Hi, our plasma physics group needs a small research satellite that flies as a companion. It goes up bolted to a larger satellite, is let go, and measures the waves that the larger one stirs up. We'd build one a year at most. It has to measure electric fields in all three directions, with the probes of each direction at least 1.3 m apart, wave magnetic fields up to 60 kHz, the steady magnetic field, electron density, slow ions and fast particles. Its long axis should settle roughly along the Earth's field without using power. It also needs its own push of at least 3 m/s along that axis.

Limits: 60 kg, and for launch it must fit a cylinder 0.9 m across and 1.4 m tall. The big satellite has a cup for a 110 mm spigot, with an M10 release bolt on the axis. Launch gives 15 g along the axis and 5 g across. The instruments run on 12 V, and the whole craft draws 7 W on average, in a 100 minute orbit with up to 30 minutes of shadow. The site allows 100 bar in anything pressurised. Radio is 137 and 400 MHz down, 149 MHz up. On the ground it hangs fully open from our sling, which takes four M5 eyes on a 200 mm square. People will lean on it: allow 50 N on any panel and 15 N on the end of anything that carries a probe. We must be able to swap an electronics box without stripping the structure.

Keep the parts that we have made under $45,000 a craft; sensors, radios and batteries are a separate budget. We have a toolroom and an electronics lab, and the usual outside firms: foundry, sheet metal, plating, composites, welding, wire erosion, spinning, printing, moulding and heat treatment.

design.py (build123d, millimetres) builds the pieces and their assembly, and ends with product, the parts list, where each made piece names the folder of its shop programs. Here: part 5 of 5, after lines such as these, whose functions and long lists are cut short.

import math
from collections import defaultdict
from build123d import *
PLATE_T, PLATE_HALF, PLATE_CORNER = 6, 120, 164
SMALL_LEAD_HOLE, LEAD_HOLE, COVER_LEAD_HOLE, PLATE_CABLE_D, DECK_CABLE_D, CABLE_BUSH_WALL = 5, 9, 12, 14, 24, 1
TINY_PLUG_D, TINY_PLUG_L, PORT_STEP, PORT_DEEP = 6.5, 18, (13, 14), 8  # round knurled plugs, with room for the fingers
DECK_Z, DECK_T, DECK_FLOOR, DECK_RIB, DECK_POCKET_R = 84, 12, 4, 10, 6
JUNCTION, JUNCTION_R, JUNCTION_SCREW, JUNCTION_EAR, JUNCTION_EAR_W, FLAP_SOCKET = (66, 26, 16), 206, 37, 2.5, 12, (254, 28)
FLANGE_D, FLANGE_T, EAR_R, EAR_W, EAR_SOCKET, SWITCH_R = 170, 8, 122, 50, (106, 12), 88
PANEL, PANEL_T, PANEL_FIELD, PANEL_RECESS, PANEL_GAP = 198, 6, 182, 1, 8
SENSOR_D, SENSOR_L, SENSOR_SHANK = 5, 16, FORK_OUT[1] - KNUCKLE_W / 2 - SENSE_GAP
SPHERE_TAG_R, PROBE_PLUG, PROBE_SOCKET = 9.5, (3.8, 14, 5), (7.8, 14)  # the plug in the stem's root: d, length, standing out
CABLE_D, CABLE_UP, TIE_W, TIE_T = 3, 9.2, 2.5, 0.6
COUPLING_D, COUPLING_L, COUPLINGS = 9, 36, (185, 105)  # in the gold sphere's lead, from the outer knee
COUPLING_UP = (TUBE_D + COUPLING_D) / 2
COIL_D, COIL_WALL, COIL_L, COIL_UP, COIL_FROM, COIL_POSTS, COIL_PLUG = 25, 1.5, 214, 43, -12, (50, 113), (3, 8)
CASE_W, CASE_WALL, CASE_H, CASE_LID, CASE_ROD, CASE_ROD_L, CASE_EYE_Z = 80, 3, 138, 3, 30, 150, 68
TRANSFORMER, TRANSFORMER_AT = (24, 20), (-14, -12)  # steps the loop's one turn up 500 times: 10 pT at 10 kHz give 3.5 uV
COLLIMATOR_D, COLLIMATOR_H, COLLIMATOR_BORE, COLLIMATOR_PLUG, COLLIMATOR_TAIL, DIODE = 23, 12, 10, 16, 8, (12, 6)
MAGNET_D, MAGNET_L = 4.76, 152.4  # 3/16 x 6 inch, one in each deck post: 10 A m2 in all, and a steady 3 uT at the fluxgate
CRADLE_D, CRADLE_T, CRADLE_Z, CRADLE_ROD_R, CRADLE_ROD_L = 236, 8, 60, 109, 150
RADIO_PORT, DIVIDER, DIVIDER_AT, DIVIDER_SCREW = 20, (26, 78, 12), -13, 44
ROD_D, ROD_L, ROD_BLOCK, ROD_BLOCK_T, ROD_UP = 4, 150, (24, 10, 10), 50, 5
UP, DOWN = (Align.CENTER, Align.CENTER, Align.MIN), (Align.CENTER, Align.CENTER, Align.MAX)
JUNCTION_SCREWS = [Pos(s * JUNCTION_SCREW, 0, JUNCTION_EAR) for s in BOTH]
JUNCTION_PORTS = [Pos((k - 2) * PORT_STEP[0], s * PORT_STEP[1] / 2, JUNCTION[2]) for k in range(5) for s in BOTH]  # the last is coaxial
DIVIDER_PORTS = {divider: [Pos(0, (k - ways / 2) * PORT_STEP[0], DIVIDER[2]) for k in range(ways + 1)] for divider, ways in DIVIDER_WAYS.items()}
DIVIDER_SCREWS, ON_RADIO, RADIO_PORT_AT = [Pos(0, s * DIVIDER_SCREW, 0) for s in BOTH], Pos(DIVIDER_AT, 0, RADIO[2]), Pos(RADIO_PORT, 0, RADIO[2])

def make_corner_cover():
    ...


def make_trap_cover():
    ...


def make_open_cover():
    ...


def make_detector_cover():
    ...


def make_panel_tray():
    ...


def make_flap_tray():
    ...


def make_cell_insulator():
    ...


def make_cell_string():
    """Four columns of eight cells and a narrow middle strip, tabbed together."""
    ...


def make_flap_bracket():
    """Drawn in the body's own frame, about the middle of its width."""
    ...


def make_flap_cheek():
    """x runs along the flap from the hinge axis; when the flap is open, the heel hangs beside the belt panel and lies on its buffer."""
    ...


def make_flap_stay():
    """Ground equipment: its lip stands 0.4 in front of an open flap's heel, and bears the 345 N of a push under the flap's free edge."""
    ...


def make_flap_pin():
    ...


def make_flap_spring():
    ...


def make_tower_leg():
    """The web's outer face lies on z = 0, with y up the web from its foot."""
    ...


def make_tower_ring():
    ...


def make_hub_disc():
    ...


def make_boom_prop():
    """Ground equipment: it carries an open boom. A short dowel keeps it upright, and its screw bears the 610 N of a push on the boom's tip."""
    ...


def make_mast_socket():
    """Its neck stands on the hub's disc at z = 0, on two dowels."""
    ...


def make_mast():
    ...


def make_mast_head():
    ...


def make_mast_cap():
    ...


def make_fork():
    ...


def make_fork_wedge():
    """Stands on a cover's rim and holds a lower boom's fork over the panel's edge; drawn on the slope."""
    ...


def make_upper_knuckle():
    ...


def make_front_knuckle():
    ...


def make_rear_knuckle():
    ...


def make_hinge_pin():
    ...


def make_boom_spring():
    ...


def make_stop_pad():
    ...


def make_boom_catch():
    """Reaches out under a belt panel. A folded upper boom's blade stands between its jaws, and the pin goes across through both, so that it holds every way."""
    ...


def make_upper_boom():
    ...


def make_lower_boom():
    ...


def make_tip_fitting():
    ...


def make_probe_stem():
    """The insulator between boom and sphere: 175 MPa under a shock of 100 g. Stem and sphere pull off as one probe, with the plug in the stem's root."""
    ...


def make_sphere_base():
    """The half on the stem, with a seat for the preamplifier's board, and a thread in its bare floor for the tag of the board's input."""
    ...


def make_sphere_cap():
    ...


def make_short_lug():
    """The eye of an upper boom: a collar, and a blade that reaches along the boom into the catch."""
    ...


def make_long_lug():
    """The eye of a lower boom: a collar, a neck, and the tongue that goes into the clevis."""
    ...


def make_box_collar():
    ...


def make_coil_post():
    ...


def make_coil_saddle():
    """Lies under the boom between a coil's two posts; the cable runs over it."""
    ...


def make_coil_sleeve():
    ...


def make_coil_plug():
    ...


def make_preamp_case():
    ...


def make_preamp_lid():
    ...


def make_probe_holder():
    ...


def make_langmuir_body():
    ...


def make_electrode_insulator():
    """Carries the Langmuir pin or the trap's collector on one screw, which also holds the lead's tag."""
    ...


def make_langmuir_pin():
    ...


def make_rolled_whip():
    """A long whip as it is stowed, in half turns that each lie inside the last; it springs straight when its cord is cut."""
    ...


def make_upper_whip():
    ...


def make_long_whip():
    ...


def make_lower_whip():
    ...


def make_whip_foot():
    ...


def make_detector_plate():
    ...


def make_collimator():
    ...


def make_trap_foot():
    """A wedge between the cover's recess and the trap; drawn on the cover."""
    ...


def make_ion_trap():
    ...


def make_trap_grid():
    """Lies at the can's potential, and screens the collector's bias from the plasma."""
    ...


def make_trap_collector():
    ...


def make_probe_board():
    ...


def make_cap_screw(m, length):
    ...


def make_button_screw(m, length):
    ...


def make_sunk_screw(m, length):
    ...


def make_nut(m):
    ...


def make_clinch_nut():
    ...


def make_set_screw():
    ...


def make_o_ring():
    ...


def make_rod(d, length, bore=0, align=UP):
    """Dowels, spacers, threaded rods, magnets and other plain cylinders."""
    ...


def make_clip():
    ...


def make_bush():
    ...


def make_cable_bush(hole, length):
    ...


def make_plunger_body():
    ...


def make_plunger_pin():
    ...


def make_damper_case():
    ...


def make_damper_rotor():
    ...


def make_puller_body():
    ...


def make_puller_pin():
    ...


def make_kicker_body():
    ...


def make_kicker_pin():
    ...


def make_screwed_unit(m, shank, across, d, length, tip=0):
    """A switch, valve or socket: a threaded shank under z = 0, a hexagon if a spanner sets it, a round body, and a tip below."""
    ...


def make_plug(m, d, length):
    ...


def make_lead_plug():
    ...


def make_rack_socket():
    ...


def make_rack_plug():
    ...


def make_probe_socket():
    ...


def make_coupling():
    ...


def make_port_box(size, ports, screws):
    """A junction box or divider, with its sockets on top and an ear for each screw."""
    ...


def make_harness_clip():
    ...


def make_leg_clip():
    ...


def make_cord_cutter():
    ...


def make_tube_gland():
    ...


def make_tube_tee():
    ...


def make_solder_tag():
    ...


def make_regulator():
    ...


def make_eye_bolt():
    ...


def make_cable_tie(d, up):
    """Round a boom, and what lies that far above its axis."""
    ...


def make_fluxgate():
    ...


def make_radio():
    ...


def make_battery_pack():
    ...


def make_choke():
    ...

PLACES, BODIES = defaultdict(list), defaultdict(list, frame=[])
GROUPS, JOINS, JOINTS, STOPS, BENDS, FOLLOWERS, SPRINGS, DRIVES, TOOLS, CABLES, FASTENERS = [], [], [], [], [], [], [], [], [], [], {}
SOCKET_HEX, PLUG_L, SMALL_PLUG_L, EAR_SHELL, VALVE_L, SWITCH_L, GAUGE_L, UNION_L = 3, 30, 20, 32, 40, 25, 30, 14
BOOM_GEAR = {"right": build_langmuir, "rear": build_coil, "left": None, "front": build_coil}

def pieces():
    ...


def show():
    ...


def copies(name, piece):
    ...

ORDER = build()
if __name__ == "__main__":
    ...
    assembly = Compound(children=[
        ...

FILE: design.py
        *copies("Tower ring", make_tower_ring()),  # Tower ring
        *copies("Hub disc", make_hub_disc()),  # Hub disc
        *copies("Tower leg", make_tower_leg()),  # Tower leg
        *copies("Panel tray", make_panel_tray()),  # Panel tray
        *copies("Cell insulator", make_cell_insulator()),  # Cell insulator
        *copies("Boom catch", make_boom_catch()),  # Boom catch
        *copies("Flap bracket", make_flap_bracket()),  # Flap bracket
        *copies("Stop pad", make_stop_pad()),  # Stop pad
        *copies("Flap spring", make_flap_spring()),  # Flap spring
        *copies("Flap tray", make_flap_tray()),  # Flap tray
        *copies("Flap cheek", make_flap_cheek()),  # Flap cheek
        *copies("Flap pin", make_flap_pin()),  # Flap pin
        *copies("Corner cover", make_corner_cover()),  # Corner cover
        *copies("Whip foot", make_whip_foot()),  # Whip foot
        *copies("Long whip", make_long_whip()),  # Long whip
        *copies("Detector cover", make_detector_cover()),  # Detector cover
        *copies("Detector plate", make_detector_plate()),  # Detector plate
        *copies("Collimator", make_collimator()),  # Collimator
        *copies("Rolled whip", make_rolled_whip()),  # Rolled whip
        *copies("Upper whip", make_upper_whip()),  # Upper whip
        *copies("Trap cover", make_trap_cover()),  # Trap cover
        *copies("Trap foot", make_trap_foot()),  # Trap foot
        *copies("Ion trap", make_ion_trap()),  # Ion trap
        *copies("Electrode insulator", make_electrode_insulator()),  # Electrode insulator
        *copies("Trap collector", make_trap_collector()),  # Trap collector
        *copies("Trap grid", make_trap_grid()),  # Trap grid
        *copies("Fork", make_fork()),  # Fork
        *copies("Lower boom", make_lower_boom()),  # Lower boom
        *copies("Long lug", make_long_lug()),  # Long lug
        *copies("Tip fitting", make_tip_fitting()),  # Tip fitting
        *copies("Probe stem", make_probe_stem()),  # Probe stem
        *copies("Sphere base", make_sphere_base()),  # Sphere base
        *copies("Probe board", make_probe_board()),  # Probe board
        *copies("Sphere cap", make_sphere_cap()),  # Sphere cap
        *copies("Rear knuckle", make_rear_knuckle()),  # Rear knuckle
        *copies("Boom spring", make_boom_spring()),  # Boom spring
        *copies("Hinge pin", make_hinge_pin()),  # Hinge pin
        *copies("Fork wedge", make_fork_wedge()),  # Fork wedge
        *copies("Open cover", make_open_cover()),  # Open cover
        *copies("Lower whip", make_lower_whip()),  # Lower whip
        *copies("Gold sphere base", make_sphere_base()),  # Gold sphere base
        *copies("Gold sphere cap", make_sphere_cap()),  # Gold sphere cap
        *copies("Front knuckle", make_front_knuckle()),  # Front knuckle
        *copies("Upper boom", make_upper_boom()),  # Upper boom
        *copies("Probe holder", make_probe_holder()),  # Probe holder
        *copies("Langmuir body", make_langmuir_body()),  # Langmuir body
        *copies("Langmuir pin", make_langmuir_pin()),  # Langmuir pin
        *copies("Short lug", make_short_lug()),  # Short lug
        *copies("Upper knuckle", make_upper_knuckle()),  # Upper knuckle
        *copies("Box collar", make_box_collar()),  # Box collar
        *copies("Preamp case", make_preamp_case()),  # Preamp case
        *copies("Preamp lid", make_preamp_lid()),  # Preamp lid
        *copies("Coil post", make_coil_post()),  # Coil post
        *copies("Coil saddle", make_coil_saddle()),  # Coil saddle
        *copies("Coil sleeve", make_coil_sleeve()),  # Coil sleeve
        *copies("Coil plug", make_coil_plug()),  # Coil plug
        *copies("Mast socket", make_mast_socket()),  # Mast socket
        *copies("Mast", make_mast()),  # Mast
        *copies("Mast head", make_mast_head()),  # Mast head
        *copies("Mast cap", make_mast_cap()),  # Mast cap
        *copies("Boom prop", make_boom_prop()),  # Boom prop
        *copies("Flap stay", make_flap_stay()),  # Flap stay
        *copies("Cable bush 24", make_cable_bush(DECK_CABLE_D, DECK_FLOOR)),  # Cable bush 24
        *copies("Battery pack", make_battery_pack()),  # Battery pack
        *copies("Cable bush 9", make_cable_bush(LEAD_HOLE, PLATE_T)),  # Cable bush 9
        *copies("Cable bush 12", make_cable_bush(COVER_LEAD_HOLE, PLATE_T)),  # Cable bush 12
        *copies("Rack socket", make_rack_socket()),  # Rack socket
        *copies("Rack plug", make_rack_plug()),  # Rack plug
        *copies("Damping rod", make_rod(ROD_D, ROD_L)),  # Damping rod
        *copies("Plug M16", make_plug(16, 20, PLUG_L)),  # Plug M16
        *copies("Rack socket data", make_rack_socket()),  # Rack socket data
        *copies("Rack plug data", make_rack_plug()),  # Rack plug data
        *copies("Cable socket M16", make_screwed_unit(16, 8, 19, 16, SOCKET_HEX + 8, EAR_SHELL)),  # Cable socket M16
        *copies("Junction box", make_port_box(JUNCTION, JUNCTION_PORTS, JUNCTION_SCREWS)),  # Junction box
        *copies("VHF divider", make_port_box(DIVIDER, DIVIDER_PORTS["VHF divider"], DIVIDER_SCREWS)),  # VHF divider
        *copies("UHF divider", make_port_box(DIVIDER, DIVIDER_PORTS["UHF divider"], DIVIDER_SCREWS)),  # UHF divider
        *copies("Harness clip", make_harness_clip()),  # Harness clip
        *copies("Leg clip", make_leg_clip()),  # Leg clip
        *copies("Loop transformer", make_screwed_unit(4, PLATE_T, 0, *TRANSFORMER)),  # Loop transformer
        *copies("Socket M5", make_screwed_unit(5, 4, 7, 5, SOCKET_HEX + 8)),  # Socket M5
        *copies("Plug M5", make_plug(5, TINY_PLUG_D, TINY_PLUG_L)),  # Plug M5
        *copies("Lead plug M5", make_lead_plug()),  # Lead plug M5
        *copies("Coaxial plug", make_lead_plug()),  # Coaxial plug
        *copies("Probe socket", make_probe_socket()),  # Probe socket
        *copies("Probe plug", make_rod(*PROBE_PLUG[:2])),  # Probe plug
        *copies("Lead coupling", make_coupling()),  # Lead coupling
        *copies("Solder tag", make_solder_tag()),  # Solder tag
        *copies("Bar magnet", make_rod(MAGNET_D, MAGNET_L)),  # Bar magnet
        *copies("Tube union", make_screwed_unit(8, 8, 13, 10, UNION_L)),  # Tube union
        *copies("Tube tee", make_tube_tee()),  # Tube tee
        *copies("Tube gland", make_tube_gland()),  # Tube gland
        *copies("Regulator", make_regulator()),  # Regulator
        *copies("Pressure sensor", make_screwed_unit(8, 8, 13, 12, GAUGE_L)),  # Pressure sensor
        *copies("Burst disc", make_screwed_unit(8, 8, 11, 9, 7)),  # Burst disc
        *copies("Relief valve", make_screwed_unit(8, 8, 13, 12, 20)),  # Relief valve
        *copies("Rod M6x150", make_rod(6, CRADLE_ROD_L, align=DOWN)),  # Rod M6x150
        *copies("Nut M6", make_nut(6)),  # Nut M6
        *copies("VHF transmitter", make_radio()),  # VHF transmitter
        *copies("UHF transmitter", make_radio()),  # UHF transmitter
        *copies("Command receiver", make_radio()),  # Command receiver
        *copies("Bus choke", make_choke()),  # Bus choke
        *copies("Clinch nut", make_clinch_nut()),  # Clinch nut
        *copies("Cable bush 14", make_cable_bush(PLATE_CABLE_D, PLATE_T)),  # Cable bush 14
        *copies("Jet valve", make_screwed_unit(8, PLATE_T, 13, 18, VALVE_L, 10)),  # Jet valve
        *copies("Fill valve", make_screwed_unit(8, PLATE_T, 13, 12, VALVE_L, 4)),  # Fill valve
        *copies("Nylon screw", make_cap_screw(3, 12)),  # Nylon screw
        *copies("Separation switch", make_screwed_unit(8, FLANGE_T, 13, 12, SWITCH_L, 8)),  # Separation switch
        *copies("Spacer 3", make_rod(6, 3, 3.2)),  # Spacer 3
        *copies("Rod M4x150", make_rod(4, CASE_ROD_L, align=DOWN)),  # Rod M4x150
        *copies("O ring", make_o_ring()),  # O ring
        *copies("Nut M4", make_nut(4)),  # Nut M4
        *copies("Eye bolt", make_eye_bolt()),  # Eye bolt
        *copies("Puller body", make_puller_body()),  # Puller body
        *copies("Puller pin", make_puller_pin()),  # Puller pin
        *copies("Kicker body", make_kicker_body()),  # Kicker body
        *copies("Kicker pin", make_kicker_pin()),  # Kicker pin
        *copies("Dowel 3x20", make_rod(3, 20)),  # Dowel 3x20
        *copies("Dowel 3x12", make_rod(3, 12)),  # Dowel 3x12
        *copies("Cable bush 5", make_cable_bush(SMALL_LEAD_HOLE, 6.5)),  # Cable bush 5
        *copies("Cell string", make_cell_string()),  # Cell string
        *copies("Spacer 8", make_rod(6, PANEL_GAP, 3.2)),  # Spacer 8
        *copies("Bush", make_bush()),  # Bush
        *copies("Clip", make_clip()),  # Clip
        *copies("Detector diode", make_rod(*DIODE)),  # Detector diode
        *copies("Cord cutter", make_cord_cutter()),  # Cord cutter
        *copies("Set screw", make_set_screw()),  # Set screw
        *copies("Plunger body", make_plunger_body()),  # Plunger body
        *copies("Plunger pin", make_plunger_pin()),  # Plunger pin
        *copies("Damper case", make_damper_case()),  # Damper case
        *copies("Damper rotor", make_damper_rotor()),  # Damper rotor
        *copies("Proximity switch", make_screwed_unit(SENSOR_D, SENSOR_SHANK, 7, SENSOR_D, SENSOR_L)),  # Proximity switch
        *copies("Socket M8", make_screwed_unit(8, 6, 10, 8, SOCKET_HEX + 8)),  # Socket M8
        *copies("Plug M8", make_plug(8, 11, SMALL_PLUG_L)),  # Plug M8
        *copies("Nut M3", make_nut(3)),  # Nut M3
        *copies("Coil winding", make_rod(COIL_D - 2 * COIL_WALL - 0.2, COIL_L - 2 * COIL_PLUG[1])),  # Coil winding
        *copies("Fluxgate", make_fluxgate()),  # Fluxgate
        *copies("Cable tie", make_cable_tie(CABLE_D, CABLE_UP)),  # Cable tie
        *copies("Wide cable tie", make_cable_tie(COUPLING_D, COUPLING_UP)),  # Wide cable tie
        *copies("Button screw M2.5x10", make_button_screw(2.5, 10)),  # Button screw M2.5x10
        *copies("Button screw M3x10", make_button_screw(3, 10)),  # Button screw M3x10
        *copies("Button screw M3x14", make_button_screw(3, 14)),  # Button screw M3x14
        *copies("Button screw M3x16", make_button_screw(3, 16)),  # Button screw M3x16
        *copies("Button screw M3x5", make_button_screw(3, 5)),  # Button screw M3x5
        *copies("Button screw M3x6", make_button_screw(3, 6)),  # Button screw M3x6
        *copies("Button screw M3x8", make_button_screw(3, 8)),  # Button screw M3x8

        *copies("Button screw M4x12", make_button_screw(4, 12)),  # Button screw M4x12
        *copies("Button screw M4x14", make_button_screw(4, 14)),  # Button screw M4x14
        *copies("Button screw M4x8", make_button_screw(4, 8)),  # Button screw M4x8
        *copies("Cap screw M2x10", make_cap_screw(2, 10)),  # Cap screw M2x10
        *copies("Cap screw M2x12", make_cap_screw(2, 12)),  # Cap screw M2x12
        *copies("Cap screw M2x6", make_cap_screw(2, 6)),  # Cap screw M2x6
        *copies("Cap screw M3x12", make_cap_screw(3, 12)),  # Cap screw M3x12
        *copies("Cap screw M3x16", make_cap_screw(3, 16)),  # Cap screw M3x16
        *copies("Cap screw M4x10", make_cap_screw(4, 10)),  # Cap screw M4x10
        *copies("Cap screw M4x14", make_cap_screw(4, 14)),  # Cap screw M4x14
        *copies("Cap screw M4x16", make_cap_screw(4, 16)),  # Cap screw M4x16
        *copies("Cap screw M4x20", make_cap_screw(4, 20)),  # Cap screw M4x20
        *copies("Cap screw M5x16", make_cap_screw(5, 16)),  # Cap screw M5x16
        *copies("Cap screw M5x20", make_cap_screw(5, 20)),  # Cap screw M5x20
        *copies("Cap screw M6x30", make_cap_screw(6, 30)),  # Cap screw M6x30
        *copies("Sunk screw M3x10", make_sunk_screw(3, 10)),  # Sunk screw M3x10
        *copies("Sunk screw M3x16", make_sunk_screw(3, 16)),  # Sunk screw M3x16
        *copies("Sunk screw M3x20", make_sunk_screw(3, 20)),  # Sunk screw M3x20
        *copies("Sunk screw M3x8", make_sunk_screw(3, 8)),  # Sunk screw M3x8
        *copies("Sunk screw M4x12", make_sunk_screw(4, 12)),  # Sunk screw M4x12
        *copies("Sunk screw M4x20", make_sunk_screw(4, 20)),  # Sunk screw M4x20
    ])

    product = {
        "name": "Magion 2 subsatellite",
        "yearly": 1,
        "pieces": pieces(),
        "bodies": dict(BODIES),
        "joins": JOINS,
        "joints": JOINTS,
        "stops": STOPS,
        "bends": BENDS,
        "followers": FOLLOWERS,
        "springs": SPRINGS,
        "drives": DRIVES,
        "tools": TOOLS,
        # Supply: 24 cell strings (16 V, 0.25 A each, about 18 W in the sun) charge two NiCd batteries, each fused at 3 A on the power board,
        # whose limiter runs from the batteries, armed or not, and ends the charge at 14.5 V.
        # Bus: 12 V (9 to 15) through a 3 A fuse, the arming loops and both separation switches; then five fused branches on the ring harness:
        # control (0.5 A: data board, command receiver, pressure sensor), release (2 A), and VHF transmitter, UHF transmitter and payload (0.8 A each).
        # The last three are keyed by the data board on their plus side, and drop out at 10.5 V. The payload's branch passes the damped choke,
        # and feeds the fluxgate and a converter for +-12 V, 125 mA: receivers, plasma board and all preamplifiers.
        # With each transmitter on for a fifth of an orbit the craft takes 0.6 A, and the cells give 0.79 A.
        # Each release board has seven outputs of 1 A and three switch inputs, on white leads: ten pin pullers (1 A, one at a time),
        # two jet valves (0.35 A), six cord cutters (0.33 A, three on one output) and six proximity switches.
        # Two receivers each take a pair of opposite upper spheres, for the field along x and y. The axial receiver takes the mean of the front and rear spheres
        # against the mean of the two lower ones, for z. Each also takes a search coil, or the loop behind its transformer. The plasma board sweeps the Langmuir pin,
        # biases the trap's collector, and picks one of the ten detectors for the data board's counter. The data board samples all below 34 Hz,
        # with fluxgate, tank pressure and bus, and gives one wave channel, to 60 kHz, to the UHF transmitter.
        # Each radio has a divider, and each whip a black 50 ohm feeder from it: five short whips at 400 MHz, three long ones at 137 and three at 149 MHz.
        # Each panel, flap, battery and probe has its own plug; the leads of booms, pullers, long whips and sensors plug into the junction boxes behind the corner covers.
        # Cell strings, coils and loop have a pair of single cores, and yellow leads join the boards' connectors inside their cases.
        "cables": CABLES,
        "order": ORDER,
        "show": show(),
        "stands": False,
        "mounted": [f"Eye bolt-{k + 1}" for k in range(4)],
        "spec": {"grams": 51000, "volts": 12, "loads": [{"in": "Tank half-1", "bar": 100}]},
    }
